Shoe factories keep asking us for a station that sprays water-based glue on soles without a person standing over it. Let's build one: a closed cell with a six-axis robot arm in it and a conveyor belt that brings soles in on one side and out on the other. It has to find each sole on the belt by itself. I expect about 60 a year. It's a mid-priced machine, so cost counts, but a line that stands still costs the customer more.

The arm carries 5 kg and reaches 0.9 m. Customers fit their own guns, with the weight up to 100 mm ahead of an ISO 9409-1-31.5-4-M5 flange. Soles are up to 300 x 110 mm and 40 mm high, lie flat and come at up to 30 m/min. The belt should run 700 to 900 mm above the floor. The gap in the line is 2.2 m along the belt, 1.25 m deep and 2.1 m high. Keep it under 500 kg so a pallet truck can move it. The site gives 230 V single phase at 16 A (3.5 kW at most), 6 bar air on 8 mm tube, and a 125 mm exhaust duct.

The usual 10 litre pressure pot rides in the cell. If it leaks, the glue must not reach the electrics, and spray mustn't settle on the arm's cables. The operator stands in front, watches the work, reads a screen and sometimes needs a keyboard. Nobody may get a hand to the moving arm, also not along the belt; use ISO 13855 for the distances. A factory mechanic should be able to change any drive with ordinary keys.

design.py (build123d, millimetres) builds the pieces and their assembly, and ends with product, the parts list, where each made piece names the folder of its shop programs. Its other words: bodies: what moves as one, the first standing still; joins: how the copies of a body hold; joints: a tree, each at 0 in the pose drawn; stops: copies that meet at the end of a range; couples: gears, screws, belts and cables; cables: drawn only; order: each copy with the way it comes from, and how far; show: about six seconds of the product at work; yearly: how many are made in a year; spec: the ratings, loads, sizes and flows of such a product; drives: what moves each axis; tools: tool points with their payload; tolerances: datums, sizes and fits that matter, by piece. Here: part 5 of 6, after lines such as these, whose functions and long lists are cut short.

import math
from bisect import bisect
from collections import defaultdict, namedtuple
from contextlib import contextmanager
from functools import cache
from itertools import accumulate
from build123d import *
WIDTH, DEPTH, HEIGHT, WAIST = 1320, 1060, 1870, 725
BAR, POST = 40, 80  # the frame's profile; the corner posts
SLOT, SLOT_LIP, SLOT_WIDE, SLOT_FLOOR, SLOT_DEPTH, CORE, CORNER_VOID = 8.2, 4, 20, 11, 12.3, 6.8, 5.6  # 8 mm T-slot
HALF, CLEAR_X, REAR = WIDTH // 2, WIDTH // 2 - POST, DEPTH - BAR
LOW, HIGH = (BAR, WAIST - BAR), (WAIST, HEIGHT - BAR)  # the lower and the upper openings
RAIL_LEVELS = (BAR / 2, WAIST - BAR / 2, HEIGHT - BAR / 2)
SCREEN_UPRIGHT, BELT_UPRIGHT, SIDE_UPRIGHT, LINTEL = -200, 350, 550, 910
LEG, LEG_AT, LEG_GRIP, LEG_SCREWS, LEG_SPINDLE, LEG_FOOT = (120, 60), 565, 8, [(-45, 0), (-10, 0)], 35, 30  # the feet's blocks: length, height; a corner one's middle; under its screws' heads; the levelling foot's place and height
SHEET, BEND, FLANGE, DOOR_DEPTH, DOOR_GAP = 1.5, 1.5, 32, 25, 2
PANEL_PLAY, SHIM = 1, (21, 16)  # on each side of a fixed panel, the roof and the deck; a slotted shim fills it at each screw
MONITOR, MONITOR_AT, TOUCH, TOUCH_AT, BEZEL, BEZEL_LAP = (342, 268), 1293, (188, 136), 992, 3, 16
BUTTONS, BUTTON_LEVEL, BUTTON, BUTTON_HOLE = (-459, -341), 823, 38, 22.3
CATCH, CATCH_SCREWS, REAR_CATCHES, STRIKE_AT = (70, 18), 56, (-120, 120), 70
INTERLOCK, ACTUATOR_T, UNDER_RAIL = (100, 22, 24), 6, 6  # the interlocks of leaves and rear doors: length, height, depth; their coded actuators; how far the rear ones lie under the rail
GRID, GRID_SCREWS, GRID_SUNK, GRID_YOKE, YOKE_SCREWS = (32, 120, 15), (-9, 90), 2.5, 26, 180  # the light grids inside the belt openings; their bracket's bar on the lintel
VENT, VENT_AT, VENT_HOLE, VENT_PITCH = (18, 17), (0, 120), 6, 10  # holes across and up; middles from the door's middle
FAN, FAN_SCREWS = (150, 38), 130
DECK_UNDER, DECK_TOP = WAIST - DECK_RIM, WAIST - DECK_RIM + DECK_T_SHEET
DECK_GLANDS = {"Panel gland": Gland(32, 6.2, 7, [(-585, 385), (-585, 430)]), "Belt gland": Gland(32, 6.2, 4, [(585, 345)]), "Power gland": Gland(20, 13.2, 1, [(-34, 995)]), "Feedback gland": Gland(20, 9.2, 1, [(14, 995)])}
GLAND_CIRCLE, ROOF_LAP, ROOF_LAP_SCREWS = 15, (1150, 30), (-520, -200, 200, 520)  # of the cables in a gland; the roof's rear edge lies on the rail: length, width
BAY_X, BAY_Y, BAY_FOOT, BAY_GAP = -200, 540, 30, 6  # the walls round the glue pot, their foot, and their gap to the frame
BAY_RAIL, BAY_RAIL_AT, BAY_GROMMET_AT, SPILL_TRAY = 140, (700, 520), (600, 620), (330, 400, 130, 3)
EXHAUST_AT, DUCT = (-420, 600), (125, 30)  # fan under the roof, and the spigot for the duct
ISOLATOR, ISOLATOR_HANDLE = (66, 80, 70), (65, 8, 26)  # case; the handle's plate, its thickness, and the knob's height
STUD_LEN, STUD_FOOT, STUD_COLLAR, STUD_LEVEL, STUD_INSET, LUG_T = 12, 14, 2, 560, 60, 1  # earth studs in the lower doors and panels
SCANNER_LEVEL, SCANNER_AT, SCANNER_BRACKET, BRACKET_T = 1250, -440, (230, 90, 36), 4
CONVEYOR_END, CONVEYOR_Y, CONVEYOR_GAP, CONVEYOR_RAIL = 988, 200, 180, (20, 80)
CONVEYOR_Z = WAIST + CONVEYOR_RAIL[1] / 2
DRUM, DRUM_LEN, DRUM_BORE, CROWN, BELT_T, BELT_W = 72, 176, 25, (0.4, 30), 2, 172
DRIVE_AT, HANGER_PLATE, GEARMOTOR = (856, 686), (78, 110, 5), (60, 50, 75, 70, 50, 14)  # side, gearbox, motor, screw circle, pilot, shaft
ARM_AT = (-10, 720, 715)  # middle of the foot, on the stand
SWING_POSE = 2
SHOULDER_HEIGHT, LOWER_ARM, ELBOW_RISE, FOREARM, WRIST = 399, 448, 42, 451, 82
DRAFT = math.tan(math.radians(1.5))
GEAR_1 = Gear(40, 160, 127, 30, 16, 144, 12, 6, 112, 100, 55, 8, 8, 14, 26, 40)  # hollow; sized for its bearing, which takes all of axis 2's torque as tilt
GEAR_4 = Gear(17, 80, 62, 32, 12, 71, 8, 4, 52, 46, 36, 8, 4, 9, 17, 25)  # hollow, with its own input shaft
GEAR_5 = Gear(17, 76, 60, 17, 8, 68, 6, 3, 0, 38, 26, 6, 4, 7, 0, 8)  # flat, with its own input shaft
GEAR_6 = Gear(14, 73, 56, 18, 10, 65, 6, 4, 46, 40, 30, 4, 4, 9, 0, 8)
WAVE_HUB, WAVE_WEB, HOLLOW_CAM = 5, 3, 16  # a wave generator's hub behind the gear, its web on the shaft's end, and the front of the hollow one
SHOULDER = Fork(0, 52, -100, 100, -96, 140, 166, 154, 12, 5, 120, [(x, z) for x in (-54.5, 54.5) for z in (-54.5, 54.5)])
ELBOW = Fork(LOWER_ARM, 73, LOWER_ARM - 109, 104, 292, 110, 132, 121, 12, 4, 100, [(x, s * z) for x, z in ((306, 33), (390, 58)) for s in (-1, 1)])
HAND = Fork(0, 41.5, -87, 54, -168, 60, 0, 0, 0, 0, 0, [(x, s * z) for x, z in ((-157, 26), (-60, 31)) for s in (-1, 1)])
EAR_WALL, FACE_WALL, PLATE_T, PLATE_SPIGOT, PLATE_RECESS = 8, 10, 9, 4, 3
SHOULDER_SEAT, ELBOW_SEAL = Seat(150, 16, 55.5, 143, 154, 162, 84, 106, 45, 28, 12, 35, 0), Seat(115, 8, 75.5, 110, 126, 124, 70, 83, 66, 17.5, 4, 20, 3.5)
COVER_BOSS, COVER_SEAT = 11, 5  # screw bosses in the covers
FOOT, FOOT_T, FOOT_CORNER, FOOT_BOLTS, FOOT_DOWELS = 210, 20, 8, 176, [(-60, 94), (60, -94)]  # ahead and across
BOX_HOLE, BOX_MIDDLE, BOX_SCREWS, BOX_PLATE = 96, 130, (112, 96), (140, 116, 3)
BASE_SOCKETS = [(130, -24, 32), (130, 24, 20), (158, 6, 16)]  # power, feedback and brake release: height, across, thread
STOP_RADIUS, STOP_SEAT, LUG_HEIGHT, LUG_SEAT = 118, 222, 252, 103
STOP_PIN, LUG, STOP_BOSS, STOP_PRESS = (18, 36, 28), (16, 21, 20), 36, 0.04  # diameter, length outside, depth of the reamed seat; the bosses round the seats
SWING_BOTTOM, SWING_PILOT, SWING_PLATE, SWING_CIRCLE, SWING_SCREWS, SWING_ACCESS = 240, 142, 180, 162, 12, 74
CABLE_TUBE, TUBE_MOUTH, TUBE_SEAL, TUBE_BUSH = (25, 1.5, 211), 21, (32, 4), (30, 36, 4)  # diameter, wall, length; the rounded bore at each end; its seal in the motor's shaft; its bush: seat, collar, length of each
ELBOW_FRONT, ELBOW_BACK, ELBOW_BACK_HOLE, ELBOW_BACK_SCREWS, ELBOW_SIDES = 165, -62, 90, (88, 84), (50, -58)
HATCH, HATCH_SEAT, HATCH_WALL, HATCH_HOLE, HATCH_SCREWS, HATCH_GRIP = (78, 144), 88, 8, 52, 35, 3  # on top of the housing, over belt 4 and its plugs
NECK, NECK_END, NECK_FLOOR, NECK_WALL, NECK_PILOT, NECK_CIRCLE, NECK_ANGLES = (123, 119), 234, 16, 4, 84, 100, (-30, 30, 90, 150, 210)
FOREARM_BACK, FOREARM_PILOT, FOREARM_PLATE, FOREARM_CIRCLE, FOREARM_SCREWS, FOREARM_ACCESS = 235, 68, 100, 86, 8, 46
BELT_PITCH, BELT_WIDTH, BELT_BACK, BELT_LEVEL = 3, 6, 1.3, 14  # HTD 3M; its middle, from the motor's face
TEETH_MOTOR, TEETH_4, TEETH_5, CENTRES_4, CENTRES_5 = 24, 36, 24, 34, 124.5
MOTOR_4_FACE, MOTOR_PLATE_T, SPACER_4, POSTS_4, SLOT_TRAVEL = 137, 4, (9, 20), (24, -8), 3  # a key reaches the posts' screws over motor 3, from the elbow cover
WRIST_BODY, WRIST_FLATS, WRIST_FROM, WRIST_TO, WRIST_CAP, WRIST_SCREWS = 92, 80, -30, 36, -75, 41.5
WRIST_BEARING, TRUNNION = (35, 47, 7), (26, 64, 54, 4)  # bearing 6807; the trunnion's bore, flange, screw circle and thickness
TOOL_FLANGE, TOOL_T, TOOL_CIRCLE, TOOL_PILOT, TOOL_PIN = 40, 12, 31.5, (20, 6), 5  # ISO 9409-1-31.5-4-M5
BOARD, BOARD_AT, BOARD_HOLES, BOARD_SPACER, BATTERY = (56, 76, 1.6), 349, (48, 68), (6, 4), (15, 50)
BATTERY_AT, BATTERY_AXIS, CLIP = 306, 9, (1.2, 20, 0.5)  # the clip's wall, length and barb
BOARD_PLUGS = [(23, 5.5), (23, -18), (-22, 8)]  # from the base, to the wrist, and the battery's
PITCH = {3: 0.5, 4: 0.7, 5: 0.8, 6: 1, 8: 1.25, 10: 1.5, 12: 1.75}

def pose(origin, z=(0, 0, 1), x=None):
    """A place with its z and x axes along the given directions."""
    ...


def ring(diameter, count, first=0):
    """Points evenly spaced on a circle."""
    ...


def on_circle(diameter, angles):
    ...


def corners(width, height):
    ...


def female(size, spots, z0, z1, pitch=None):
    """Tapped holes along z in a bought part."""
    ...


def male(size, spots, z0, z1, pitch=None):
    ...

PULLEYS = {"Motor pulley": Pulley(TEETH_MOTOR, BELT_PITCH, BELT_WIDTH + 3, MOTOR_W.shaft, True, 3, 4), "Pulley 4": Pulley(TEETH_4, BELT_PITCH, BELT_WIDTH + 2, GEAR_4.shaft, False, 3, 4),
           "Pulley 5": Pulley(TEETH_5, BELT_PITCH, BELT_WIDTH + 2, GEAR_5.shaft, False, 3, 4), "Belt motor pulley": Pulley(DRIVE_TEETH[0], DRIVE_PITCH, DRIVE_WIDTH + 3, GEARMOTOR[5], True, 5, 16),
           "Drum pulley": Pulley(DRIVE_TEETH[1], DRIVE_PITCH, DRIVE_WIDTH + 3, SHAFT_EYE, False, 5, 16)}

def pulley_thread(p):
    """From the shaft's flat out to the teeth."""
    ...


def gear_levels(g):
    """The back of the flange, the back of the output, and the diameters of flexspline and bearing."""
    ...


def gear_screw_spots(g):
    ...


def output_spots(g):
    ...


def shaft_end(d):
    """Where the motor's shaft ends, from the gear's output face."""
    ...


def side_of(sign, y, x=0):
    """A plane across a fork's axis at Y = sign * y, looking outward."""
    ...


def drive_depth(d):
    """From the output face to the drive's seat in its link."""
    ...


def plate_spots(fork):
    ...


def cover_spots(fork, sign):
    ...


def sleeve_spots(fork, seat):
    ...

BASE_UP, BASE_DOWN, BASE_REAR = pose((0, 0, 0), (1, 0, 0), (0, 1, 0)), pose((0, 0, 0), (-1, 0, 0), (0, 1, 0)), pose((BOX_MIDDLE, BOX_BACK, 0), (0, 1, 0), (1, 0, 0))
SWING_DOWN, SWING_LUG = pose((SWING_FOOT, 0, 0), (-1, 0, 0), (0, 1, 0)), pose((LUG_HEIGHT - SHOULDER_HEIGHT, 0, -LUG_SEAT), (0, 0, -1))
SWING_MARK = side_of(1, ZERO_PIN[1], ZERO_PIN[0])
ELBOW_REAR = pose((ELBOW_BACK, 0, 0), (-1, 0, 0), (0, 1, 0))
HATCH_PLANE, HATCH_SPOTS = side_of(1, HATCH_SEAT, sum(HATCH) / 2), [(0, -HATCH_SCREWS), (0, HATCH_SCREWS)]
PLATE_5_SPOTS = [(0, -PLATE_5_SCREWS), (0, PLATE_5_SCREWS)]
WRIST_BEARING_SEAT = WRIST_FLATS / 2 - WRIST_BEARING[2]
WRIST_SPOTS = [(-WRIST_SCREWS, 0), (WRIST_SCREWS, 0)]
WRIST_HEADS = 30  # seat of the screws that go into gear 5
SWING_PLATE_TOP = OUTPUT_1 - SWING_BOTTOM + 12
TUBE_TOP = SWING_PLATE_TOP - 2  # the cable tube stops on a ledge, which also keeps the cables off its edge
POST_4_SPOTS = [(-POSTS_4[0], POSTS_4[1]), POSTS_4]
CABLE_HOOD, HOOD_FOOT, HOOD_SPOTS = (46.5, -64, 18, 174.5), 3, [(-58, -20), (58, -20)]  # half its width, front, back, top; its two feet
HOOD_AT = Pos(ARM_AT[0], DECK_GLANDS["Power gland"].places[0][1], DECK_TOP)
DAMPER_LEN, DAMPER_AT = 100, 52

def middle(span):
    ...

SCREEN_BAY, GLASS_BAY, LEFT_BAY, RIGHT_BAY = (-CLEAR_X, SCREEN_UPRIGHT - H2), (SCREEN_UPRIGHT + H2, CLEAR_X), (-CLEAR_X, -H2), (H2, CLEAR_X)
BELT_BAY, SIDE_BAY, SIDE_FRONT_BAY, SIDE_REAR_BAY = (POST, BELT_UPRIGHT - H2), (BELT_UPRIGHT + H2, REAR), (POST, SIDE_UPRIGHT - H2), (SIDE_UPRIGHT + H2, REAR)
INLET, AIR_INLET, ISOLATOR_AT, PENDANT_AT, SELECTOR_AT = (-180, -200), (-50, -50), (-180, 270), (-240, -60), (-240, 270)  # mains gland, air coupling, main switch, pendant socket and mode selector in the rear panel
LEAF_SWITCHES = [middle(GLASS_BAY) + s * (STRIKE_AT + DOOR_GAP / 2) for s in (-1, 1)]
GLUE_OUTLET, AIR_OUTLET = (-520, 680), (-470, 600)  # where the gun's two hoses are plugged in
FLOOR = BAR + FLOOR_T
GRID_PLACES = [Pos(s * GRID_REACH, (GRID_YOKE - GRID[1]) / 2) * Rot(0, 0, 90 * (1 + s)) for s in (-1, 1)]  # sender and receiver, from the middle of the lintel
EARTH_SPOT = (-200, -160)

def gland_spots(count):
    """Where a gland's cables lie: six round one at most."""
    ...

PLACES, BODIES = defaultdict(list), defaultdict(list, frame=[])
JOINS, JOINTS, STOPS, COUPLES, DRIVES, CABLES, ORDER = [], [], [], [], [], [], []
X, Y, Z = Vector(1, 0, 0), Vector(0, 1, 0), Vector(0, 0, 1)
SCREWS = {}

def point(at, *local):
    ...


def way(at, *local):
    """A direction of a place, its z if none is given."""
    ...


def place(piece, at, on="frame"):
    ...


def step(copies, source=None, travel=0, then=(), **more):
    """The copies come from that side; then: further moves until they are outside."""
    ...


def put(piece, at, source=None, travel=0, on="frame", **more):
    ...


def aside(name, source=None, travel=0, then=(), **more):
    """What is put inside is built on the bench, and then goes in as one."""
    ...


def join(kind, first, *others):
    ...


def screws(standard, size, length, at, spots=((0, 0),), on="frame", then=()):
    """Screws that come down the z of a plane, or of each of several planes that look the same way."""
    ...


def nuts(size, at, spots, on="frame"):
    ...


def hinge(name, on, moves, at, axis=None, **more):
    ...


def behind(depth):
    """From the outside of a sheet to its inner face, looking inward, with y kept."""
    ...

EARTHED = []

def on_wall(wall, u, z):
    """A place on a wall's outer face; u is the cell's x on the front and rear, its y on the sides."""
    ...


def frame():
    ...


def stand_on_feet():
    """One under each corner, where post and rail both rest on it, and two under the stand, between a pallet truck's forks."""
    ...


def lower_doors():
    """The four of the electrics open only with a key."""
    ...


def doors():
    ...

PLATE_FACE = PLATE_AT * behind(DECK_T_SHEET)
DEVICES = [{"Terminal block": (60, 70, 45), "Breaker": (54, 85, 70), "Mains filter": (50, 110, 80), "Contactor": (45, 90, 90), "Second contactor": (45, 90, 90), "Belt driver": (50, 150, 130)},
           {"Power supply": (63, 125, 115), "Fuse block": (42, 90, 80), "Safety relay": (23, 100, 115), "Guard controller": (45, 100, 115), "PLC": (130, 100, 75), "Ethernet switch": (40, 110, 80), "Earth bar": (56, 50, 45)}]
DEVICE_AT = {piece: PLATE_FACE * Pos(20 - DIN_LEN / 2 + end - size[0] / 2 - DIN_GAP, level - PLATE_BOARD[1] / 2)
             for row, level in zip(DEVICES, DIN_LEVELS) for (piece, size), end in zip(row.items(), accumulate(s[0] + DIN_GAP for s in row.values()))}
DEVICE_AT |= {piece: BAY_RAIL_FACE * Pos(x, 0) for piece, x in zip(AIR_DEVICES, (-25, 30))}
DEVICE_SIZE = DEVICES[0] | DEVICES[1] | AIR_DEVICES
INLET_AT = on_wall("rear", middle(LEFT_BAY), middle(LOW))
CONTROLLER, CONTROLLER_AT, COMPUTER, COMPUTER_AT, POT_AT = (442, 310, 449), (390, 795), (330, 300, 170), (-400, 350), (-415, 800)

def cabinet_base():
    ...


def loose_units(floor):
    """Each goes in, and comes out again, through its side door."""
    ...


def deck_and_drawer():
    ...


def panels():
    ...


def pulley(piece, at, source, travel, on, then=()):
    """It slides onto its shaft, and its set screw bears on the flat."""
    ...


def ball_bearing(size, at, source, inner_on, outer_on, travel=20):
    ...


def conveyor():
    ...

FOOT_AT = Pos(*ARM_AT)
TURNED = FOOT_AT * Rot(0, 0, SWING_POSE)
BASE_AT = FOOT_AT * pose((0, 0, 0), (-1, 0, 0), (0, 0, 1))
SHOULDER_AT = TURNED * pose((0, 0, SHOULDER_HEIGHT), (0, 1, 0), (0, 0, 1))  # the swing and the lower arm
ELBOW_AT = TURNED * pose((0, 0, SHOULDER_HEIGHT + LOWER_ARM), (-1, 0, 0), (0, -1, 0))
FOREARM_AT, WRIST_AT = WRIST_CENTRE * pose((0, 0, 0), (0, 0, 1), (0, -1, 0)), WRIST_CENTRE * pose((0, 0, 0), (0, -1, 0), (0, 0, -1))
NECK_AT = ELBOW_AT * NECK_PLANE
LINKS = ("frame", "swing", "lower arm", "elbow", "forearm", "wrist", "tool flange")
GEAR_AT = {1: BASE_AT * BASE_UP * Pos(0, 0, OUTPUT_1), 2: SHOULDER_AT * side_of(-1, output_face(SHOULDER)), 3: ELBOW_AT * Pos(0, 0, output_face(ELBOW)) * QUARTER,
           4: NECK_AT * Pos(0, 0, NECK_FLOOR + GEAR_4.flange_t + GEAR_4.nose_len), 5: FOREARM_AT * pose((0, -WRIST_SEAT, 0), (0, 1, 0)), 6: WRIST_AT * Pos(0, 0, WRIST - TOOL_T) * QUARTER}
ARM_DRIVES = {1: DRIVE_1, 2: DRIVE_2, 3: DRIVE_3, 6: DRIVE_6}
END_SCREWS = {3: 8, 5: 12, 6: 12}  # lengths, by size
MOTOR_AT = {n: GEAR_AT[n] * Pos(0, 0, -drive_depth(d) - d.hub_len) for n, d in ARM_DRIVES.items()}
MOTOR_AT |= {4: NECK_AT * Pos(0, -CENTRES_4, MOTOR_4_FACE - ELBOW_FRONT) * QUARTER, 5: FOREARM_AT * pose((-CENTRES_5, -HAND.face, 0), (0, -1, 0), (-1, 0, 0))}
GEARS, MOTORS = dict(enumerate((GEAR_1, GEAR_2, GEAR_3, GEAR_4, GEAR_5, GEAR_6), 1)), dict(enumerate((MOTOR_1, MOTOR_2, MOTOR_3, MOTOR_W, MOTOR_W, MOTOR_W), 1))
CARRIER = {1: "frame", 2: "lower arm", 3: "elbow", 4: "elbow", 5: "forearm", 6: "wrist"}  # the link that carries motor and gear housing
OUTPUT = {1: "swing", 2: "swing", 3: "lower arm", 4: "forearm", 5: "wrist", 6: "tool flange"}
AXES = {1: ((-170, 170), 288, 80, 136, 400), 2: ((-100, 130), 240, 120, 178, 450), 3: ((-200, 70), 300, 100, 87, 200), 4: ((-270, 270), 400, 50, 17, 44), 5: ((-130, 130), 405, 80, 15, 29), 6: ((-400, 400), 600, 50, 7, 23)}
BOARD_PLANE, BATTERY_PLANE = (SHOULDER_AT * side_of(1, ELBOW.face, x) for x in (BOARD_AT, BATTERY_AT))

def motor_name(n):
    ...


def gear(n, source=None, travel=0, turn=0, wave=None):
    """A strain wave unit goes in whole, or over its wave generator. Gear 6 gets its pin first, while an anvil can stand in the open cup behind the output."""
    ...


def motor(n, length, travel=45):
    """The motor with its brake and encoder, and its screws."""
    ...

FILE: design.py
def drive(n, flange, motor_screw, gear_screw, travel, turn=0):
    """Motor, flange and gear are built on the bench, go into their link motor first, and are changed as one."""
    d, at, spins = ARM_DRIVES[n], GEAR_AT[n], f"rotor {n}"
    with aside(f"drive {n}", way(at), travel):
        # The motor's oil seal, and liquid gasket on both faces of the flange, keep the grease in; they aren't drawn
        put(flange, at * Pos(0, 0, -drive_depth(d)), on=CARRIER[n])
        rotor, encoder = motor(n, motor_screw, d.motor.shaft_len + 10)
        wave = put(f"Gear {n} wave generator", at, way(at), 35, spins)
        if d.motor.bore:
            put("Lock nut M40", at * Pos(0, 0, gear_levels(d.gear)[0] + HOLLOW_CAM), way(at), 12, spins)
            join("press", put("Tube seal", at * Pos(0, 0, shaft_end(d) - TUBE_SEAL[1]), way(at), 10, spins), rotor)
            join("press", put("Tube bush", MOTOR_AT[n] * Pos(0, 0, -d.motor.stator - d.motor.brake - d.motor.encoder), -way(at), 10), encoder)
        else:
            screws("ISO7380", d.motor.end_screw, END_SCREWS[d.motor.end_screw], at * Pos(0, 0, shaft_end(d) + WAVE_WEB), on=spins)
        gear(n, way(at), 45, turn, wave)
    screws("ISO4762", d.gear.screw, gear_screw, at * Pos(0, 0, -d.gear.nose_len), gear_screw_spots(d.gear), CARRIER[n])


def belt_stage(n, travel, *plate_screws):
    """The motor goes in with its plate and pulley; the gear's pulley comes first on axis 4, and last on axis 5."""
    at, centres, out = MOTOR_AT[n] * Pos(0, 0, BELT_LEVEL), {4: CENTRES_4, 5: -CENTRES_5}[n], way(MOTOR_AT[n])
    back = -out if n == 4 else out
    wheel = lambda: pulley(f"Pulley {n}", pose(point(at, centres, 0, -PULLEYS[f"Pulley {n}"].width / 2), tuple(out), tuple(way(GEAR_AT[n], 1, 0, 0))), back, 14, f"input {n}")
    large = wheel() if n == 4 else None
    with aside(f"motor {n}", back, travel):
        put(f"Motor plate {n}", MOTOR_AT[n], on=CARRIER[n])
        motor(n, 10, 25)
        small = pulley("Motor pulley", at * Pos(0, 0, -PULLEYS["Motor pulley"].width / 2), out, 12, f"rotor {n}")
    screws("ISO4762", 4, *plate_screws, CARRIER[n])
    large = large or wheel()
    belt = put(f"Belt {n}", at * Pos(0, 0, -BELT_WIDTH / 2) * Rot(0, 0, 180 * (centres < 0)), on=CARRIER[n], in_place="threaded")
    hinge(f"rotor {n}", CARRIER[n], f"rotor {n}", MOTOR_AT[n])
    COUPLES.append({"follows": f"rotor {n}", "drive": f"input {n}", "between": [small, large], "belt": belt})


def close_fork(fork, seat, n, plate, tube, plate_screw, fork_copy):
    """The output plate ties the left ear to the gear. On the right a sleeve bridges the gap: at the elbow under a seal, at the shoulder in a bearing, which centres it
    before its screws are tightened. Bearing and seal stay in the ear when the joint is opened."""
    left, right, on = SHOULDER_AT * side_of(-1, fork.face, fork.axis), SHOULDER_AT * side_of(1, 0, fork.axis), OUTPUT[n]
    put(plate, left, way(left), 35, on)
    screws("ISO4762", GEARS[n].out_screw, 20, left * Pos(0, 0, PLATE_T), output_spots(GEARS[n]), on)
    screws("ISO4762", fork.screw, plate_screw, left * Pos(0, 0, PLATE_T - fork.screw), plate_spots(fork), on)
    put(tube, right * Pos(0, 0, seat.sleeve_from), way(right), 90, CARRIER[n])
    if fork is SHOULDER:  # retaining compound holds the outer ring
        join("glue", ball_bearing("6824", right * Pos(0, 0, seat.floor), way(right), CARRIER[n], on, 75)[1], fork_copy)
    else:
        join("press", put("Elbow seal", right * Pos(0, 0, seat.floor), way(right), 75, on), fork_copy)
    screws("ISO4762", 3, seat.screw_len, right * Pos(0, 0, seat.sleeve_from + seat.sleeve_len - seat.sunk), sleeve_spots(fork, seat), CARRIER[n])


def cover(piece, at, frame, fork, sign, on, lift=0, length=14):
    seat = frame * side_of(sign, fork.face + lift + COVER_SEAT)
    put(piece, at, way(seat), 30, on)
    screws("ISO4762", 4, length, seat, cover_spots(fork, sign), on)


def arm():
    up, ahead, right = BASE_AT * BASE_UP, way(NECK_AT), way(SHOULDER_AT, 0, 1, 0)
    with aside("arm", Z, HEIGHT - ARM_AT[2] + 20):
        base = put("Base", BASE_AT)
        drive(1, "Motor flange 40", 16, 35, 210, SWING_POSE)
        join("press", put("Stop pin", up * Pos(STOP_RADIUS, 0, STOP_SEAT), Z, STOP_PIN[2] + 20), base)
        rear = BASE_AT * BASE_REAR
        with aside("connector plate", Y, 20):
            put("Connector plate", rear)
            for name, (height, side, thread) in zip(("Power socket", "Feedback socket", "Brake release"), BASE_SOCKETS):
                at = rear * Pos(height - BOX_MIDDLE, side, BOX_PLATE[2])
                put(name, at, Y, 16)
                put(f"Lock nut M{thread}", at * behind(BOX_PLATE[2]), -Y, 14)
        screws("ISO4762", 5, 12, rear * Pos(0, 0, BOX_PLATE[2]), corners(*BOX_SCREWS))

        plate_at = up * Rot(0, 0, SWING_POSE) * Pos(0, 0, SWING_BOTTOM)
        with aside("swing", Z, CABLE_TUBE[2] + 10):
            swing = put("Swing", SHOULDER_AT, on="swing")
            plate = put("Swing plate", plate_at, -Z, 20, "swing")
            screws("ISO4762", 6, 20, plate_at * behind(10), ring(SWING_CIRCLE, SWING_SCREWS, 15), "swing")
            join("glue", put("Cable tube", plate_at * Pos(0, 0, TUBE_TOP - CABLE_TUBE[2]), -Z, 30, "swing"), plate)
            join("press", put("Stop lug", SHOULDER_AT * SWING_LUG, ahead, LUG[2] + 5, "swing"), swing)
            join("press", put("Dowel 5x12", SHOULDER_AT * SWING_MARK * Pos(0, 0, -5), right, 10, "swing"), swing)
        screws("ISO4762", 8, 25, plate_at * Pos(0, 0, SWING_PLATE_TOP), output_spots(GEAR_1), "swing")
        floor = SHOULDER_AT * pose((SHOULDER.floor, 0, 0), (1, 0, 0))
        join("press", put("Swing plug", floor, Z, 10, "swing"), swing)
        join("glue", put("Shoulder damper", SHOULDER_AT * Pos(SHOULDER.floor - DRAFT * DAMPER_AT, 0, -DAMPER_AT) * pose((0, 0, 0), (0, -1, 0), (-DRAFT, 0, -1)), Z, 15, "swing"), swing)

        lower = put("Lower arm", SHOULDER_AT, Z, 200, "lower arm")
        drive(2, "Motor flange 32", 16, 40, 240)
        close_fork(SHOULDER, SHOULDER_SEAT, 2, "Shoulder plate", "Shoulder sleeve", 16, swing)

        with aside("elbow housing", Z, 190):
            housing = put("Elbow housing", ELBOW_AT, on="elbow")
            join("glue", put("Chin guard", ELBOW_AT, (ahead - Z).normalized(), 20, "elbow"), housing)
        drive(3, "Motor flange 25", 14, 30, 220)
        close_fork(ELBOW, ELBOW_SEAL, 3, "Elbow plate", "Elbow sleeve", 16, lower)

        with aside("drive 4", ahead, 140):
            put("Neck", NECK_AT, on="elbow")
            gear(4, ahead, 95)
            screws("ISO4762", 4, 20, GEAR_AT[4] * Pos(0, 0, -GEAR_4.nose_len), gear_screw_spots(GEAR_4), "elbow")
            step([place("Motor spacer", NECK_AT * Pos(*spot, -4 - SPACER_4[1]), "elbow") for spot in POST_4_SPOTS], -ahead, 10)
            belt_stage(4, 30, 30, NECK_AT * behind(ELBOW_FRONT - MOTOR_4_FACE), POST_4_SPOTS)
        screws("ISO4762", 5, 25, NECK_AT * Pos(0, 0, NECK_FLOOR), on_circle(NECK_CIRCLE, NECK_ANGLES), "elbow")

        plate_at = NECK_AT * Pos(0, 0, FOREARM_BACK - ELBOW_FRONT)
        with aside("forearm", ahead, 25):
            forearm = put("Forearm", FOREARM_AT, on="forearm")
            put("Forearm plate", plate_at, -ahead, 10, "forearm")
            screws("ISO4762", 5, 25, plate_at * behind(10 + PLATE_RECESS), ring(FOREARM_CIRCLE, FOREARM_SCREWS, 22.5), "forearm")
        screws("ISO4762", 4, 20, plate_at * Pos(0, 0, 4), output_spots(GEAR_4), "forearm")
        join("press", put("Forearm plug", FOREARM_AT * pose((HAND.floor, 0, 0), (1, 0, 0)), ahead, 10, "forearm"), forearm)

        with aside("wrist", ahead, 130):
            wrist = put("Wrist body", WRIST_AT, on="wrist")
            _, outer = ball_bearing("6807", WRIST_AT * side_of(1, WRIST_BEARING_SEAT), right, "forearm", "wrist")
            join("press", outer, wrist)
            put("Wrist cap", WRIST_AT, -ahead, 10, "wrist")
            screws("ISO4762", 3, 10, WRIST_AT * behind(COVER_SEAT - WRIST_FROM), WRIST_SPOTS, "wrist")
        gear(5, -right, 40, 30)
        screws("ISO4762", 3, 16, FOREARM_AT * side_of(-1, HAND.face + GEAR_5.flange_t), gear_screw_spots(GEAR_5), "forearm")
        screws("ISO4762", 4, 12, WRIST_AT * side_of(1, -WRIST_HEADS), output_spots(GEAR_5), "wrist")
        put("Trunnion", FOREARM_AT * side_of(1, HAND.face), right, 45, "forearm")
        screws("ISO4762", 3, 10, FOREARM_AT * side_of(1, HAND.face + TRUNNION[3]), ring(TRUNNION[2], 4, 45), "forearm")
        belt_stage(5, 120, 12, MOTOR_AT[5] * Pos(0, 0, MOTOR_PLATE_T), PLATE_5_SPOTS)

        drive(6, "Motor flange 14", 12, 25, 120)
        put("Nose cover", WRIST_AT, ahead, 40, "wrist")
        screws("ISO4762", 3, 10, WRIST_AT * Pos(0, 0, WRIST_TO + COVER_SEAT), WRIST_SPOTS, "wrist")
        put("Tool flange", GEAR_AT[6], ahead, 10, "tool flange")
        screws("ISO4762", 4, 16, GEAR_AT[6] * Pos(0, 0, TOOL_T - 4.5), output_spots(GEAR_6), "tool flange")

        step([place("Board spacer", BOARD_PLANE * Pos(*spot), "lower arm") for spot in corners(*BOARD_HOLES)], right, 5)
        put("Encoder board", BOARD_PLANE * Pos(0, 0, BOARD_SPACER[1]), right, 25, "lower arm")
        screws("ISO4762", 3, 12, BOARD_PLANE * Pos(0, 0, BOARD_SPACER[1] + BOARD[2]), corners(*BOARD_HOLES), "lower arm")
        clip = put("Battery clip", BATTERY_PLANE, right, 25, "lower arm")
        join("glue", clip, lower)
        join("snap", put("Encoder battery", BATTERY_PLANE, right, 25, "lower arm"), clip)
        cover("Swing cover left", SHOULDER_AT, SHOULDER_AT, SHOULDER, -1, "swing", PLATE_T, 12)
        cover("Swing cover right", SHOULDER_AT, SHOULDER_AT, SHOULDER, 1, "swing")
        for piece, sign in (("Arm cover left", -1), ("Arm cover right", 1)):
            cover(piece, SHOULDER_AT, SHOULDER_AT, ELBOW, sign, "lower arm")
            cover("Wrist side cover", FOREARM_AT * Rot(90 * (1 + sign), 0, 0), FOREARM_AT, HAND, sign, "forearm")
        join("glue", put("Zero tab", FOREARM_AT, (ahead - Z / 2).normalized(), 10, "forearm"), forearm)
        put("Elbow hatch", ELBOW_AT, Z, 20, "elbow")
        screws("ISO4762", 3, 10, ELBOW_AT * HATCH_PLANE * Pos(0, 0, HATCH_GRIP), HATCH_SPOTS, "elbow")
        put("Elbow cover", ELBOW_AT, -ahead, 35, "elbow")
        screws("ISO4762", 4, 14, ELBOW_AT * ELBOW_REAR * Pos(0, 0, COVER_SEAT), corners(*ELBOW_BACK_SCREWS), "elbow")
    for side in (-1, 1):
        screws("ISO4762", 12, 35, [FOOT_AT * Pos(x, y, FOOT_T - 4) for x, y in corners(FOOT_BOLTS, FOOT_BOLTS) if x * side > 0], then=[Z * 8, X * side * WIDTH])
    put("Cable hood", HOOD_AT, Z, HEIGHT)
    nuts(5, HOOD_AT * Pos(0, 0, STUD_COLLAR + HOOD_FOOT), HOOD_SPOTS)
    for n, axis in zip(AXES, (Z, right, right, ahead, right, ahead)):  # the bare arm's ranges; in the cell the controller keeps it off walls, roof and belt
        hinge(f"axis {n}", LINKS[n - 1], LINKS[n], GEAR_AT[n] * Pos(0, 0, -10), axis, range=[end - SWING_POSE * (n == 1) for end in AXES[n][0]])


frame()
stand_on_feet()
FLOOR_SHEET = cabinet_base()
deck_and_drawer()
loose_units(FLOOR_SHEET)
lower_doors()
arm()
conveyor()
panels()
doors()


# ================================================================ cables
# They are tied to the frame's slots, and to bonded saddles on each side of a joint; ties and saddles are left out
def via(on, at, *corners):
    return [(on, Vector(point(at, *corner))) for corner in corners]


def fixed(*corners):
    return via("frame", Location(), *corners)


def coil(on, middle, start, end, count):
    """Points and headings of a helix about a line beside axis 2 or 3, from start to end, each (angle, radius, level)."""
    def spot(f):
        angle, radius, level = (a + (b - a) * f for a, b in zip(start, end))
        (x, z), = on_circle(2 * radius, [angle])
        return Vector(point(SHOULDER_AT, middle[0] + x, level, middle[1] + z))

    return [(on, spot(k / count), spot(k / count + 0.01) - spot(k / count - 0.01)) for k in range(count + 1)]


def cable(d, finish, corners):
    """From corner to corner, with bends of a little over three diameters' radius."""
    legs, through = [b[1] - a[1] for a, b in zip(corners, corners[1:])], []
    for (on, corner, *heading), before, after in zip(corners, legs[:1] + legs, legs + legs[-1:]):
        back = 3.1 * d * math.tan(math.radians(before.get_angle(after) / 2))
        bend = [(on, corner - before.normalized() * back, before), (on, corner + after.normalized() * back, after)]
        through += [(on, corner, *heading)] if heading else bend if back > 1.5 else [(on, corner, before.normalized() + after.normalized())]
    through = [b for a, b in zip([None] + through, through) if not a or (b[1] - a[1]).length > 1.5]
    CABLES.append({"d": d, "finish": finish, "through": [[on, [round(v, 2) for v in spot], [round(v, 4) for v in heading.normalized()]] for on, spot, heading in through]})


# At axes 2 and 3 each trunk lies in a service coil of two turns under the right cover. It is greased and tied only at its ends, and winds up and opens like a clock spring:
# the power trunk's 720 mm from a radius of 47 at -100 degrees to 64 at +130 on axis 2, and its 600 mm from 35 at -200 to 48 at +70 on axis 3. The feedback trunk lies round it.
COIL_2, COIL_3 = (5.5, 2.5), (LOWER_ARM + 4, 0)  # their middles


def heading_to(on, spot, *heading):
    return [(on, Vector(point(SHOULDER_AT, *spot)), way(SHOULDER_AT, *heading))]


def harness(finish, side, trunk, lead, in_tube):
    """Power or feedback (side): a trunk through all joints, and forks for the plug of each motor. trunk: its size behind the forks of motors 1 to 4; lead: to motors 1 and 2, 3, and 4 to 6."""
    socket, shoulder, elbow, wrist, power = -24 * side, 6 * side, 5.5 * side, 3.5 * side, side > 0
    twist = lambda radius, *angles: on_circle(2 * radius, angles)
    low, mid, top = twist(in_tube, 180, 135, 90)
    cable(lead[0], finish, via("frame", FOOT_AT, (socket, 189, 137), (socket, 150, 137), (-shoulder, 90, 134), (-shoulder, 50, 134)))
    radius = 53 if power else 62.5
    fork = coil("lower arm", COIL_2, *(((913, 50, 112), (1003, 43, 114)) if power else ((973, 62.5, 113), (1018, 59, 115))), 1)[1:]
    cable(trunk[0], finish, via("frame", FOOT_AT, (socket, 189, 125), (socket, 76, 125), (1.6 * low[0], 76, 8), (*low, 8), (*low, 60), (*mid, 150)) + via("swing", TURNED, (*top, 240))
          + via("swing", SHOULDER_AT, (-117, 0, top[1]), (-117, 83.5, shoulder - 6), (-66, 83.7, shoulder - 30)) + coil("swing", COIL_2, (238, radius, 85.5), (868, radius, 108.5), 7) + fork)
    over = [(42, 114, -30), (-shoulder, 114, 45)] if power else [(58, 116, -25), (58, 116, 20), (-shoulder, 116, 45)]
    cable(lead[0], finish, fork + via("lower arm", SHOULDER_AT, *over, (-shoulder, 79, 45)))
    dive = heading_to("lower arm", (46.5, 72 if power else 92, -shoulder), 0, -1, 0)
    up_the_arm = fork + ([] if power else heading_to("lower arm", (47.5, 114, -14), 0, -0.1, 1)) + dive + via("lower arm", SHOULDER_AT, (46.5, -16, -shoulder), (110, -16, 30 - shoulder), (205, 10, 30 - shoulder), (268, 62, 18 - shoulder), (305, 88.5, -elbow))
    fork = via("elbow", ELBOW_AT, (-elbow, 35.5, -31 - elbow))
    if power:
        loop = via("lower arm", SHOULDER_AT, (394, 88.6, -29)) + coil("lower arm", COIL_3, (255, 45, 92), (840, 45, 114), 7) + coil("elbow", COIL_3, (905, 49, 117), (995, 34, 116), 1)[1:]
        cable(trunk[1], finish, up_the_arm + loop + heading_to("elbow", (LOWER_ARM + 35.5, 68, elbow), 0, -1, 0) + fork)
    else:  # the feedback passes through the encoder board
        (plug, across), (onward, beside) = ((BOARD_AT + x, -y) for x, y in BOARD_PLUGS[:2])
        cable(trunk[1], finish, up_the_arm + via("lower arm", SHOULDER_AT, (393, 87.5, -elbow), (393, 118.6, across), (plug, 118.6, across)))
        loop = coil("lower arm", COIL_3, (200, 53, 116), (830, 53, 90), 7) + coil("elbow", COIL_3, (920, 37, 89), (1010, 33, 88.5), 1)
        cable(trunk[1], finish, heading_to("lower arm", (onward, 116, beside), 1, 0, 0) + loop + heading_to("elbow", (LOWER_ARM + 35.5, 66, elbow), 0, -1, 0) + fork)
    cable(lead[1], finish, fork + via("elbow", ELBOW_AT, *([(-35, 35.5, -31 - elbow)] if power else [(5.5, 48, -31 - elbow), (-35, 48, -31 - elbow)]), (-35, 11, -31 - elbow)))
    cable(trunk[2], finish, fork + via("elbow", ELBOW_AT, (-elbow, 35.5, wrist)) + (fork := via("elbow", ELBOW_AT, (32, 40, wrist))))
    cable(lead[2], finish, fork + via("elbow", ELBOW_AT, (54, 31.3, wrist), (69, 31.3, wrist)))
    mid, front = twist(wrist, 135, 90)
    cable(trunk[3], finish, fork + via("elbow", ELBOW_AT, (60, ELBOW_RISE, wrist), (150, ELBOW_RISE, wrist), (190, ELBOW_RISE + mid[1], -mid[0])) + via("forearm", FOREARM_AT, (-215, *front)) + (fork := via("forearm", FOREARM_AT, (-190, *front))))
    cable(lead[2], finish, fork + via("forearm", FOREARM_AT, (-151, *front)))
    cable(lead[2], finish, fork + via("forearm", FOREARM_AT, (-147.7, 32, wrist), (-147.7, 65, wrist), (0, 65, wrist)) + via("wrist", WRIST_AT, (-wrist, 23.3, 0), (-wrist, 23.3, -20)))


def terminal(piece, end, along=0, depth=30):
    """On the top (end 1) or the bottom of a device, and the corner that a wire turns at."""
    face = end * DEVICE_SIZE[piece][1] / 2
    return via("frame", DEVICE_AT[piece], (along, face, depth), (along, end * (max(abs(face), 55) + 17), depth))


def leave(piece, end, along, depth, level, lane=135):
    """From a terminal to a lane in front of the plate."""
    start = terminal(piece, end, along, depth)[0]
    return [start, *fixed((start[1].X, start[1].Y, level), (start[1].X, lane, level))]


BROWN_WIRE, BLUE_WIRE, GREY_WIRE, EARTH_WIRE, ORANGE_WIRE, GREEN_WIRE = "#5a3a22 rubber", "#27408b rubber", "#8d9092 rubber", "#7fa520 rubber", "#d9661f rubber", "#3c8a3c rubber"
CONTROLLER_TOP, COMPUTER_TOP = FLOOR + CONTROLLER[2], FLOOR + COMPUTER[2]

def plate_wiring():
    """From the cord through the main switch to the plate, and from device to device on it."""
    x, _, z = point(INLET_AT, *INLET)
    switch, lead = point(INLET_AT, *ISOLATOR_AT)[2], terminal("Terminal block", -1, -14, 20)[0]  # outside its gland the cord goes on to a plug, which is left out
    cable(11, "black rubber", fixed((x, DEPTH + 20, z), (x, 1005, z), (x, 1005, switch - ISOLATOR[1] / 2)))
    x -= 20
    cable(11, "black rubber", fixed((x, 1005, switch - ISOLATOR[1] / 2), (x, 1005, 550), (x, 200, 550), (x, 200, 440), (lead[1].X, 200, 440), (lead[1].X, lead[1].Y, 440)) + [lead])
    chain = list(DEVICES[0])
    for k, (a, b) in enumerate(zip(chain, chain[1:])):
        start, end = terminal(a, (-1) ** k, 8), terminal(b, (-1) ** k, -8)
        level = (max if k % 2 == 0 else min)(start[1][1].Z, end[1][1].Z)
        cable(5, BROWN_WIRE, [start[0], *fixed((start[0][1].X, start[0][1].Y, level), (end[0][1].X, end[0][1].Y, level)), end[0]])
    start, end = terminal("Power supply", -1, 10, 12), terminal("Fuse block", -1, -5, 12)
    cable(5, BLUE_WIRE, [*start, *fixed((end[0][1].X, end[0][1].Y, start[1][1].Z)), end[0]])
    for k, piece in enumerate(("Safety relay", "Guard controller", "PLC", "Ethernet switch")):
        start, end = terminal("Fuse block", -1, 4 - 3 * k, 20 + 6 * k), terminal(piece, -1, 0, 20 + 6 * k)
        cable(4, BLUE_WIRE, start + end[::-1])
    for d, finish, lower, along, upper, into, depth in ((5, BROWN_WIRE, "Power supply", -15, "Mains filter", -15, 44), (4, BLUE_WIRE, "Safety relay", -5, "Contactor", -15, 52), (4, BLUE_WIRE, "Safety relay", 5, "Second contactor", -15, 45),
                                                        (4, GREY_WIRE, "PLC", 50, "Belt driver", -15, 38), (4, BLUE_WIRE, "Fuse block", 15, "Belt driver", 0, 30), (4, BLUE_WIRE, "Guard controller", 18, "Belt driver", -15, 74)):
        start, end = terminal(lower, 1, along, depth)[0], terminal(upper, -1, into, depth)[0]
        cable(d, finish, [start, *fixed((start[1].X, start[1].Y, 415), (end[1].X, end[1].Y, 425)), end])
    for first, second in ((("PLC", 1, 58), ("Ethernet switch", 1, 8)), (("Safety relay", 1, 0), ("Guard controller", 1, 0)), (("Guard controller", 1, 12), ("PLC", 1, -45))):
        cable(4, GREY_WIRE, terminal(*first, 15) + terminal(*second, 15)[::-1])
    lug = point(PLATE_FACE, -EARTH_SPOT[0], EARTH_SPOT[1], 2.5)
    start = terminal("Terminal block", -1, -26, 10)[0]
    cable(4, EARTH_WIRE, [start, *fixed((start[1].X, start[1].Y, 465), (75, 283, 440), (75, 283, lug[2]), (lug[0] - 50, lug[1], lug[2]), (lug[0] - 5, lug[1], lug[2]))])


def grid_lead(at, gland, level):
    """From a level under the deck, through a gland, down into the top of a light grid."""
    x, y, _ = point(at, 0, 0, BRACKET_T + GRID[2] / 2)
    return [(*gland, level), (*gland, LINTEL + 45), (x, y, LINTEL + 45), (x, y, LINTEL + GRID_YOKE / 2)]


def base_wiring():
    """To the controller, the computer, the arm, the belt's motor, the vent door's fans, the pendant socket and the mode selector."""
    to_controller = [(9, "black rubber", ("Second contactor", -1, 12, 55, 437)), (7, "black rubber", ("Mains filter", -1, 4, 45, 412)), (6, GREY_WIRE, ("Ethernet switch", 1, -8, 55, 410)),
                     (5, BLUE_WIRE, ("Guard controller", -1, 18, 55, 212)), (5, GREEN_WIRE, ("Belt driver", -1, 18, 55, 425))]
    for k, (d, finish, source) in enumerate(to_controller):
        x, y, level = 565 + 9 * k, 680 + 30 * k, source[-1]
        cable(d, finish, leave(*source, 135 - 9 * k) + fixed((x, 135 - 9 * k, level), (x, 460, level), (x, 460, 570), (x, y, 570), (500, y, 570), (500, y, CONTROLLER_TOP)))
    x, _, z = point(INLET_AT, *PENDANT_AT)
    cable(7, GREY_WIRE, fixed((x, DEPTH - 14, z), (x, 1005, z), (x, 1005, 545), (200, 1005, 545), (200, 920, 545), (200, 920, CONTROLLER_TOP)))
    for k, piece in enumerate(("Safety relay", "Guard controller")):  # the pendant's stop button, and its enabling switch
        low, lane = z - 6 + 12 * k, 160 - 5 * k
        cable(4, GREY_WIRE, leave(piece, -1, 8, 66, 205, lane) + fixed((-105, lane, 205), (-105, lane, low), (-105, 1015, low), (x - 3, 1015, low), (x - 3, DEPTH - 14, low)))
    x, _, z = point(INLET_AT, *SELECTOR_AT)
    cable(4, GREY_WIRE, leave("Guard controller", 1, -18, 66, 400, 160) + fixed((-105, 160, 400), (-105, 160, 535), (-105, 975, 535), (x, 975, 535), (x, 975, z), (x, DEPTH - 48, z)))
    for d, finish, source, x, y in ((7, "black rubber", ("Mains filter", -1, 16, 55, 425), -170, 420), (6, GREY_WIRE, ("Ethernet switch", -1, 12, 55, 250), -190, 380)):
        cable(d, finish, leave(*source) + fixed((x, 135, source[-1]), (x, y, source[-1]), (-300, y, source[-1]), (-300, y, COMPUTER_TOP)))
    for d, finish, (x, y), into in zip((13, 9), (ORANGE_WIRE, GREEN_WIRE), DECK_GLANDS["Power gland"].places + DECK_GLANDS["Feedback gland"].places, (300, 260)):
        z, level = ARM_AT[2] + BOX_MIDDLE, into + 320
        cable(d, finish, fixed((x, 954, z), (x, y, z), (x, y, level), (into, y, level), (into, 900, level), (into, 900, CONTROLLER_TOP)))
    (x, y), = DECK_GLANDS["Belt gland"].places
    for d, finish, k in ((6, ORANGE_WIRE, 1), (5, GREEN_WIRE, -1)):  # they go into the plugs that hang under the gear motor, and are drawn ending on its case
        start = terminal("Belt driver", 1, 10 * k, 50)[0]
        cable(d, finish, [start, *fixed((start[1].X, start[1].Y, 650 - 6 * k), (x, y + k * GLAND_CIRCLE / 2, 650 - 6 * k), (x, y + k * GLAND_CIRCLE / 2, 750 + 5 * k), (625, 320, 750 + 5 * k), (700, 320, 750 + 5 * k), (740 + 6 * k, 320, 719),
                                        (775 + 6 * k, 275 + 8 * k, 719), (808, 275 + 8 * k, 709), (DRIVE_AT[0] - GEARMOTOR[0] / 2, 275 + 8 * k, 709))])
    for s in (-1, 1):
        fan, start = on_wall("right", middle(SIDE_FRONT_BAY), middle(LOW) + s * VENT_AT[1]), terminal("Fuse block", -1, -12 + 3 * s, 52)[0]
        z = fan.position.Z
        cable(3, BLUE_WIRE, via("vent door", fan, (-FAN[0] / 2, 0, -30), (-170, 0, -30)) + fixed((600, 110, z), (600, 110, 200 + 5 * s), (start[1].X, 110, 200 + 5 * s), (start[1].X, start[1].Y, 200 + 5 * s)) + [start])
    for k, spot in enumerate(gland_spots(4)[::2]):
        run, lane = grid_lead(PLACES["Grid bracket"][1] * GRID_PLACES[k], (x + spot[0], y + spot[1]), 610 + 6 * k), 150 - 5 * k
        cable(4, GREY_WIRE, leave("Guard controller", 1, 4 + 5 * k, 60, 405, lane) + fixed((run[0][0], lane, 405), (run[0][0], lane, run[0][2]), *run))


def field_wiring():
    """Up through the deck's two left glands, to the front panel, the scanner, the door switches, the exhaust and the left light grid."""
    screen, top = middle(SCREEN_BAY), RAIL_LEVELS[2] - 32
    button = lambda x, level: [(x, 70, level), (x, 70, BUTTON_LEVEL), (x, 48, BUTTON_LEVEL)]
    scanner = lambda y: [(SCANNER_AT, y, SCANNER_LEVEL + 80), (SCANNER_AT, y, SCANNER_LEVEL + 45)]
    front = [(4, ("Safety relay", 1, -8), button(BUTTONS[0], 990)), (4, ("Safety relay", 1, -3), button(BUTTONS[1], 980)), (5, ("PLC", 1, -35), [(screen, 80, TOUCH_AT), (screen, 32, TOUCH_AT)]),
             (6, None, [(screen, 75, MONITOR_AT + 60), (screen, 45, MONITOR_AT + 60)]), (5, ("Ethernet switch", 1, 14), scanner(290)), (4, ("Belt driver", -1, 10), scanner(270))]
    rear = [(4, ("Fuse block", 1, -10), scanner(250)), (3, ("Fuse block", 1, 0), [(EXHAUST_AT[0] - FAN[0] / 2 - 30, EXHAUST_AT[1], top + 20), (EXHAUST_AT[0] - FAN[0] / 2, EXHAUST_AT[1], top + 20)]),
            *[(5, ("Guard controller", -1, -18 + 6 * k), [(x, 130 + 6 * k, top), (x, BAR + PANEL_PLAY + SHEET + INTERLOCK[2], top)]) for k, x in enumerate(LEAF_SWITCHES)],
            *[(4, ("Guard controller", -1, -6 + 6 * k), [(x, 970 - 6 * k, top), (x, REAR - INTERLOCK[2], top)]) for k, x in enumerate(REAR_CATCHES)]]
    grids = [(4, ("Guard controller", 1, -12 + 5 * k), PLACES["Grid bracket"][0] * spot) for k, spot in enumerate(GRID_PLACES)]
    ways = [(x + u, y + v) for x, y in DECK_GLANDS["Panel gland"].places for u, v in gland_spots(7)]
    for k, ((d, source, run), (x, y)) in enumerate(zip(grids + front + rear, ways)):
        level, lane = 500 + 5.5 * k, 150 - 5 * k
        start = fixed((-500, 420, COMPUTER_TOP), (-500, 420, level))
        if source:
            start = leave(*source, 52 - 3 * k, 220 if source[:2] == ("Guard controller", -1) else 412, lane)
            start += fixed((start[-1][1].X - 40, lane, level), (x, lane, level))
        cable(d, GREY_WIRE, start + fixed(*(grid_lead(run, (x, y), level) if k < len(grids) else [(x, y, level), (x, y, run[0][2]), (x, *run[0][1:]), *run])))
    x, y = BOARD_PLUGS[2]
    for finish, pole in (("#c0281e rubber", -1.25), ("black rubber", 1.25)):
        cable(1.5, finish, via("lower arm", BATTERY_PLANE, (BATTERY[0] / 2, y + 5 * pole, BATTERY_AXIS), (BOARD_AT - BATTERY_AT + x, y + pole, 10)))


def earth_wiring():
    """A wire from each stud to the earth bar, round the plate's right end; a door's wire hangs slack beside its hinges."""
    for k, (on, at) in enumerate(EARTHED):
        start, clear = via(on, at, (6.2, 0, LUG_T), (6.2, 0, 70))
        x, y, level, lane, out_of_bay = clear[1].X, clear[1].Y, 500 + 3.5 * k, 558 + 4 * k, []
        if on == "left door":
            through, high = BAY_GROMMET_AT[0] - 5, BAY_GROMMET_AT[1]
            out_of_bay = [(x, y, high), (BAY_X - 100, y, high), (BAY_X - 100, through, high), (BAY_X + 40, through, high)]
            x, y = out_of_bay[-1][:2]
        end = terminal("Earth bar", 1, 4.5 * k - 22, 20)[0]
        along_front = [(x, y, level), (lane, y, level)] if abs(x - lane) > 25 else [(x, y, level)]
        x = along_front[-1][0]
        cable(3, EARTH_WIRE, [start, clear, *fixed(*out_of_bay, *along_front, (x, 190, level), (x, 190, 385 + 3 * k), (end[1].X, 190, 385 + 3 * k), (end[1].X, end[1].Y, 385 + 3 * k)), end])
    start, end = terminal("Earth bar", -1, 0, 20)[0], point(PLATE_FACE, -EARTH_SPOT[0], EARTH_SPOT[1] + 5, 2.5)
    cable(4, EARTH_WIRE, [start, *fixed((start[1].X, start[1].Y, 250), (end[0], end[1], 205), end)])


def hoses():
    """Air comes in at the back, presses the glue out of the pot, and goes through the valve to open the gun. All of it stays in the glue bay."""
    blue, (x, _, z), pot = "#3f8fd0 plastic", point(INLET_AT, *AIR_INLET), FLOOR + SPILL_TRAY[3]

    def below(piece, along, level):
        port = terminal(piece, -1, along, BAY_X - SHEET - x)[0]
        return [port, *fixed((x, port[1].Y, level))], port[1].Y

    cable(8, blue, below("Air regulator", -10, z)[0] + fixed((x, DEPTH + 10, z)))
    run, y = below("Air regulator", 10, 430)
    cable(8, blue, run + fixed((POT_AT[0], y, 430), (POT_AT[0], POT_AT[1] - 22, 430)))
    run, y = below("Air valve", 0, 440)
    cable(8, blue, run + fixed((AIR_OUTLET[0], y, 440), (*AIR_OUTLET, 440), (*AIR_OUTLET, DECK_TOP + 10)))
    cable(8, "#e8e8e0 plastic", fixed((*POT_AT, pot + 410), (*POT_AT, 520), (*GLUE_OUTLET, 620), (*GLUE_OUTLET, DECK_TOP + 10)))
    start, end = terminal("Air regulator", 1, 0, 40)[0], terminal("Air valve", 1, 0, 40)[0]
    cable(6, blue, [start, *fixed((start[1].X, start[1].Y, 600), (end[1].X, end[1].Y, 600)), end])
    coil, through, high = terminal("Air valve", 1, 0, 24)[0], BAY_GROMMET_AT[0] + 5, BAY_GROMMET_AT[1]
    cable(4, BLUE_WIRE, leave("PLC", 1, 25, 26, 403, 155) + fixed((20, 155, 403), (20, 155, high), (20, through, high), (coil[1].X, through, high), (coil[1].X, coil[1].Y, high)) + [coil])


harness(ORANGE_WIRE, 1, (12, 10, 8, 7), (6, 5, 4.5), 3.2)
harness(GREEN_WIRE, -1, (6, 5, 5, 4.5), (4, 4, 4), -6.2)
cable(3, BLUE_WIRE, via("frame", FOOT_AT, (-6, 189, 158), (-6, 165, 158), (20, 165, 137), (20, 189, 137)))  # from the brake release to the feedback socket
plate_wiring()
base_wiring()
field_wiring()
earth_wiring()
hoses()

# ================================================================ on its feet
# All heights so far count from the frame's underside; the feet lift it off the floor
LIFT = LEG[1] + LEG_FOOT


def lift_turns(steps):
    """Also those of what is built on the bench."""
    for move in steps:
        lift_turns(move.get("steps", ()))
        if "turn" in move:
            move["turn"]["at"][2] += LIFT


for places in PLACES.values():
    places[:] = [Pos(0, 0, LIFT) * at for at in places]
for spot in [joint["at"] for joint in JOINTS] + [spot for run in CABLES for _, spot, _ in run["through"]]:
    spot[2] += LIFT
lift_turns(ORDER)

# ================================================================ the work: the flange runs round a sole on the belt, leaning toward its rim
SOLE_AT, SOLE, STAND_OFF, LEAN, RIM_STEPS = (0, CONVEYOR_Y), (260, 90), 170, 15, 8


def reach(target, heading, roll):
    """The six angles that put the flange at a point, looking along the heading."""
    centre = target - heading * WRIST - Vector(ARM_AT) - Z * SHOULDER_HEIGHT
    span, forearm = centre.length, math.hypot(FOREARM, ELBOW_RISE)
    opposite = lambda a, b, c: math.degrees(math.acos((a * a + b * b - c * c) / (2 * a * b)))
    swing = math.degrees(math.atan2(centre.X, -centre.Y))
    shoulder = Z.get_angle(centre) - opposite(LOWER_ARM, span, forearm)
    elbow = 90 + math.degrees(math.atan2(ELBOW_RISE, FOREARM)) - opposite(LOWER_ARM, forearm, span)
    seen = heading.rotate(Axis.Z, -swing).rotate(Axis.X, -shoulder - elbow)
    angles = (swing - SWING_POSE, shoulder, elbow, math.degrees(math.atan2(seen.X, -seen.Z)), seen.get_angle(-Y), roll)
    return {f"axis {n}": round(angle, 1) for n, angle in zip(AXES, angles)}


def round_the_sole():
    top = CONVEYOR_Z + DRUM / 2 + BELT_T
    for k, (u, v) in enumerate(on_circle(2, [360 * k / RIM_STEPS for k in range(RIM_STEPS + 1)])):
        heading = Vector(u, v) * math.sin(math.radians(LEAN)) - Z * math.cos(math.radians(LEAN))
        rim = Vector(SOLE_AT[0] + u * SOLE[0] / 2, SOLE_AT[1] + v * SOLE[1] / 2, top)
        yield reach(rim - heading * STAND_OFF, heading, 210 - 420 * k / RIM_STEPS)


START, *RIM = round_the_sole()
SHOW = [{"move": {"belt": 720, **START}, "seconds": 1.5}, *({"move": angles, "seconds": 0.4, "steady": True} for angles in RIM), {"move": {"belt": 1440, **dict.fromkeys(START, 0)}, "seconds": 1.5}]

# ================================================================ pieces
PROFILE, PLATE, CASTING, TURNING, STEEL, MILD, PANEL = "aluminium 6063-T6", "aluminium 6061-T6", "aluminium A356", "aluminium 6061-T6", "steel C45", "mild steel S235", "steel DC01"
ANODISED, ARM_GREY, WHITE, ZINC, BLACK, GREY = "#c4c6c8 anodised aluminium", "#b9babc paint", "#f4f4f4 paint", "zinc steel", "black plastic", "#a9a7a2 plastic"


def made(material, finish, *names):
    return {name: {"folder": name.lower().replace(" ", "_"), "material": material, "finish": finish} for name in names}


def bought(name, finish, material, grams, threads=None, **more):
    return {"bought": name, "finish": finish, "material": material, "grams": grams, **({"threads": threads} if threads else {}), **more}


def gear_pieces(n, kind, *grams):
    g = GEARS[n]
    name = f"strain wave reducer unit, size {g.size}{kind}, {AXES[n][2]}:1, with crossed roller bearing"
    parts = ("circular spline", "crossed roller bearing", "seal", "flexspline", "wave generator")
    return {f"Gear {n} {part}": bought(name, "black rubber" if part == "seal" else "steel", "rubber NBR" if part == "seal" else "alloy steel 42CrMo4", mass,
                                       female(g.out_screw, output_spots(g), 0, -g.out_depth) if part == "flexspline" else None) for part, mass in zip(parts, grams)}


def motor_pieces(n, name, grams):
    shares = {"stator": (0.54, "black paint"), "rotor": (0.2, "steel"), "brake": (0.22, "black paint"), "encoder": (0.04, BLACK)}
    m = MOTORS[n]
    thread = male(m.shaft, [(0, 0)], m.shaft_len, m.shaft_len - 11, 1.5) if m.bore else female(m.end_screw, [(0, 0)], m.shaft_len, m.shaft_len - 2.5 * m.end_screw)
    return {f"{motor_name(n)} {part}": bought(f"AC servo motor {name}, oil seal, 24 V holding brake and 23 bit absolute encoder", finish, "PA6-GF30" if part == "encoder" else "steel C45", round(share * grams), thread if part == "rotor" else None)
            for part, (share, finish) in shares.items()}


def pulley_piece(p, grams):
    thread = dict(zip(("from", "to"), map(list, pulley_thread(p))), male=False, d=p.screw, pitch=PITCH[p.screw])
    return bought(f"timing pulley HTD {p.pitch}M, {p.teeth} teeth, bore {p.bore} with flat and M{p.screw} thread", "aluminium", PLATE, grams, [thread])


def lock_nut(thread, height):
    return bought(f"lock nut M{thread} x 1.5", "nickel", "brass C360", thread // 3, female(thread, [(0, 0)], 0, height, 1.5))


def device(name, grams):
    return bought(name + ", for DIN rail", "#8d9092 plastic", "PC-ABS V0", grams)


HINGE_NAME, LOCK_NAME, SLIDE_NAME = "profile hinge 50 x 58, zinc alloy", "swing handle cam lock with friction detent", "ball slide 250 mm, 180 mm travel"
KEY_LOCK_NAME, ROLLER_NAME = "recessed pull 39 x 110 with quarter-turn key lock and detent", "conveyor return roller 25 x 176, stainless, with sealed bearings"
GEARMOTOR_NAME = "servo gear motor 200 W 230 V with planetary gearbox 15:1 and encoder"
PIECES = {
    **made(PROFILE, ANODISED, "Long rail", "Side rail", "Upper upright", "Lower upright", "Lintel", "Floor member", "Corner post", "Rear post", "Conveyor rail"),
    **made(PROFILE, "#dcdddf anodised aluminium", "Leaf stile", "Leaf rail", "Stay rail", "Hinge stile"),
    **made("aluminium 5052-H32", ANODISED, "Corner cap", "Rear cap"),
    **made(PLATE, ANODISED, "Foot block", "Brace", "Head block", "Tail plate", "Motor plate 4", "Motor plate 5"),
    **made(PLATE, "#2c2d2f anodised aluminium", "Hanger plate"),
    **made(PANEL, WHITE, "Screen panel", "Drawer panel", "Rear panel", "Inlet panel", "Belt panel", "Side panel", "Service rail", "Roof", "Front door", "Side door", "Vent door", "Drawer front", "Drawer tray"),
    **made(PANEL, "#d9d9d9 paint", "Rear door"),
    **made(PANEL, "#4a4a4a paint", "Deck", "Drawer hanger", "Plate hanger", "Roller cradle"),
    **made("galvanised steel DX51D", ZINC, "Floor", "Electrical plate", "Bay wall", "Drawer box"),
    **made(MILD, ZINC, "Scanner bracket", "Grid bracket", "Leaf stay"),
    **made("stainless steel 304", "stainless steel", "Slider bed", "Connector plate", "Cable tube"),
    **made("PC", "clear", "Pane"),
    **made(MILD, "#4a4a4a paint", "Stand foot", "Stand column", "Stand top", "Stand collar"),
    **made(TURNING, ANODISED, "Drum", "Motor flange 40", "Motor flange 32", "Motor flange 25", "Motor flange 14", "Shoulder plate", "Elbow plate", "Swing plate", "Forearm plate", "Shoulder sleeve", "Elbow sleeve"),
    **made(STEEL, "blackened steel", "Front journal", "Drive journal", "Tail shaft", "Trunnion", "Stop pin", "Stop lug"),
    **made(STEEL, "nickel", "Tool flange"),
    **made("acetal (POM)", "white plastic", "Tube bush"),
    **made(CASTING, ARM_GREY, "Base", "Swing", "Lower arm", "Elbow housing", "Forearm"),
    **made(TURNING, ARM_GREY, "Neck", "Wrist body"),
    **made("PA12", ARM_GREY, "Swing cover left", "Swing cover right", "Arm cover left", "Arm cover right", "Elbow cover", "Wrist side cover", "Nose cover", "Wrist cap"),
    **made("PA12", ARM_GREY, "Elbow hatch", "Chin guard", "Zero tab", "Belt guard", "Cable hood"),
    "Encoder board": {"folder": "encoder_board", "material": "FR4", "finish": "green plastic"},
    **{piece: {"bought": standard} for piece, standard in SCREWS.items()},
    **{f"Nut M{size}": {"bought": f"ISO4032 M{size}"} for size in (4, 5)},
    "Dowel 8x24": {"bought": "ISO2338 8x24"}, "Dowel 5x12": {"bought": "ISO2338 5x12"}, "Diamond pin": bought("diamond locating pin 5 x 12, hardened", "steel", "bearing steel 100Cr6", 1.5),
    **{f"Bearing {size} {part} ring": bought(f"sealed ball bearing {size}-2RS", "steel", "bearing steel 100Cr6", grams) for size in ("6002", "6807") for part, grams in (("inner", 13), ("outer", 17))},
    **{f"Bearing 6824 {part} ring": bought("sealed ball bearing 6824-2RS", "steel", "bearing steel 100Cr6", grams) for part, grams in (("inner", 300), ("outer", 240))},
    **gear_pieces(1, " hollow", 2050, 255, 12, 1100, 810), **gear_pieces(2, "", 1550, 290, 10, 730, 560), **gear_pieces(3, "", 750, 90, 5, 385, 260),
    **gear_pieces(4, " hollow shaft", 620, 24, 2, 195, 220), **gear_pieces(5, " flat, input shaft", 300, 30, 3, 110, 100), **gear_pieces(6, "", 300, 21, 2, 130, 70),
    **motor_pieces(1, "750 W 230 V, 80 mm, hollow shaft, 2.39 N m", 2950), **motor_pieces(2, "750 W 230 V, 80 mm, 2.39 N m", 2950),
    **motor_pieces(3, "400 W 230 V, 60 mm, 1.27 N m", 1700), **motor_pieces(4, "100 W 230 V, 40 mm, 0.32 N m", 650),
    **{piece: pulley_piece(PULLEYS[piece], grams) for piece, grams in zip(PULLEYS, (8, 8, 7, 100, 180))},
    "Belt 4": bought("timing belt HTD 159-3M-6", "black rubber", "rubber CR", 2), "Belt 5": bought("timing belt HTD 321-3M-6", "black rubber", "rubber CR", 5),
    "Tube seal": bought("radial shaft seal 25 x 32 x 4", "black rubber", "rubber FKM", 2.5), "Elbow seal": bought("radial shaft seal 100 x 115 x 8", "black rubber", "rubber NBR", 40),
    "Swing plug": bought("blanking plug 74", "#b9babc rubber", "rubber EPDM", 16), "Forearm plug": bought("blanking plug 46", "#b9babc rubber", "rubber EPDM", 7),
    "Shoulder damper": bought("rubber buffer strip 34 x 12 x 100", "#55565a rubber", "rubber NBR", 35),
    "Motor spacer": bought("spacer sleeve 4.5 x 9 x 20", "steel", MILD, 7), "Board spacer": bought("spacer sleeve 3.2 x 6 x 4", "white plastic", "PA6", 0.1),
    "Encoder battery": bought("lithium thionyl chloride battery 3.6 V, size AA, with plug lead", "#5b3f8c plastic", "PVC", 20),
    "Battery clip": bought("self-adhesive clip 15", "white plastic", "PA6", 1),
    "Power socket": bought("circular motor power socket M32, 26 pins, 600 V 15 A, with plug", "nickel", "zinc", 190, male(32, [(0, 0)], 0, -14, 1.5)),
    "Feedback socket": bought("circular signal socket M20, 26 pins, with plug", "nickel", "zinc", 80, male(20, [(0, 0)], 0, -14, 1.5)),
    "Brake release": bought("push button M16, sunk, 1 NO, 24 V 2 A", "stainless steel", "stainless steel 304", 20, male(16, [(0, 0)], 0, -14, 1.5)),
    "Lock nut M40": bought("shaft lock nut M40 x 1.5, self-locking", "steel", STEEL, 55, female(40, [(0, 0)], 0, 8, 1.5)),
    "Lock nut M16": lock_nut(16, 4), "Lock nut M20": lock_nut(20, 4), "Lock nut M32": lock_nut(32, 5), "Button nut": lock_nut(22, 6) | {"finish": BLACK, "material": "PA6"},
    "Anchor": bought("T-anchor clamp for 8 mm slot", ZINC, MILD, 13),
    "Hammer nut": bought("hammer nut M5 for 8 mm slot", ZINC, MILD, 3, female(5, [(0, 0)], 3 - SLOT_LIP, -SLOT_LIP - 3.6)),
    "Spring nut": bought("hammer nut M5 with spring for 8 mm slot", ZINC, MILD, 3, female(5, [(0, 0)], 3 - SLOT_LIP, -SLOT_LIP - 3.6)),
    "Shim": bought("slotted shim for M5", "stainless steel", "stainless steel 304", 2),
    "Cone screw": bought("set screw with cone point ISO 4027 M6x10", "blackened steel", "bolt steel 23MnB4", 1.4, male(6, [(0, 0)], 0, -8)),
    "Slot nut": bought("slot nut M8 for 8 mm slot", ZINC, MILD, 18, female(8, [(0, 0)], -SLOT_LIP, -11)),
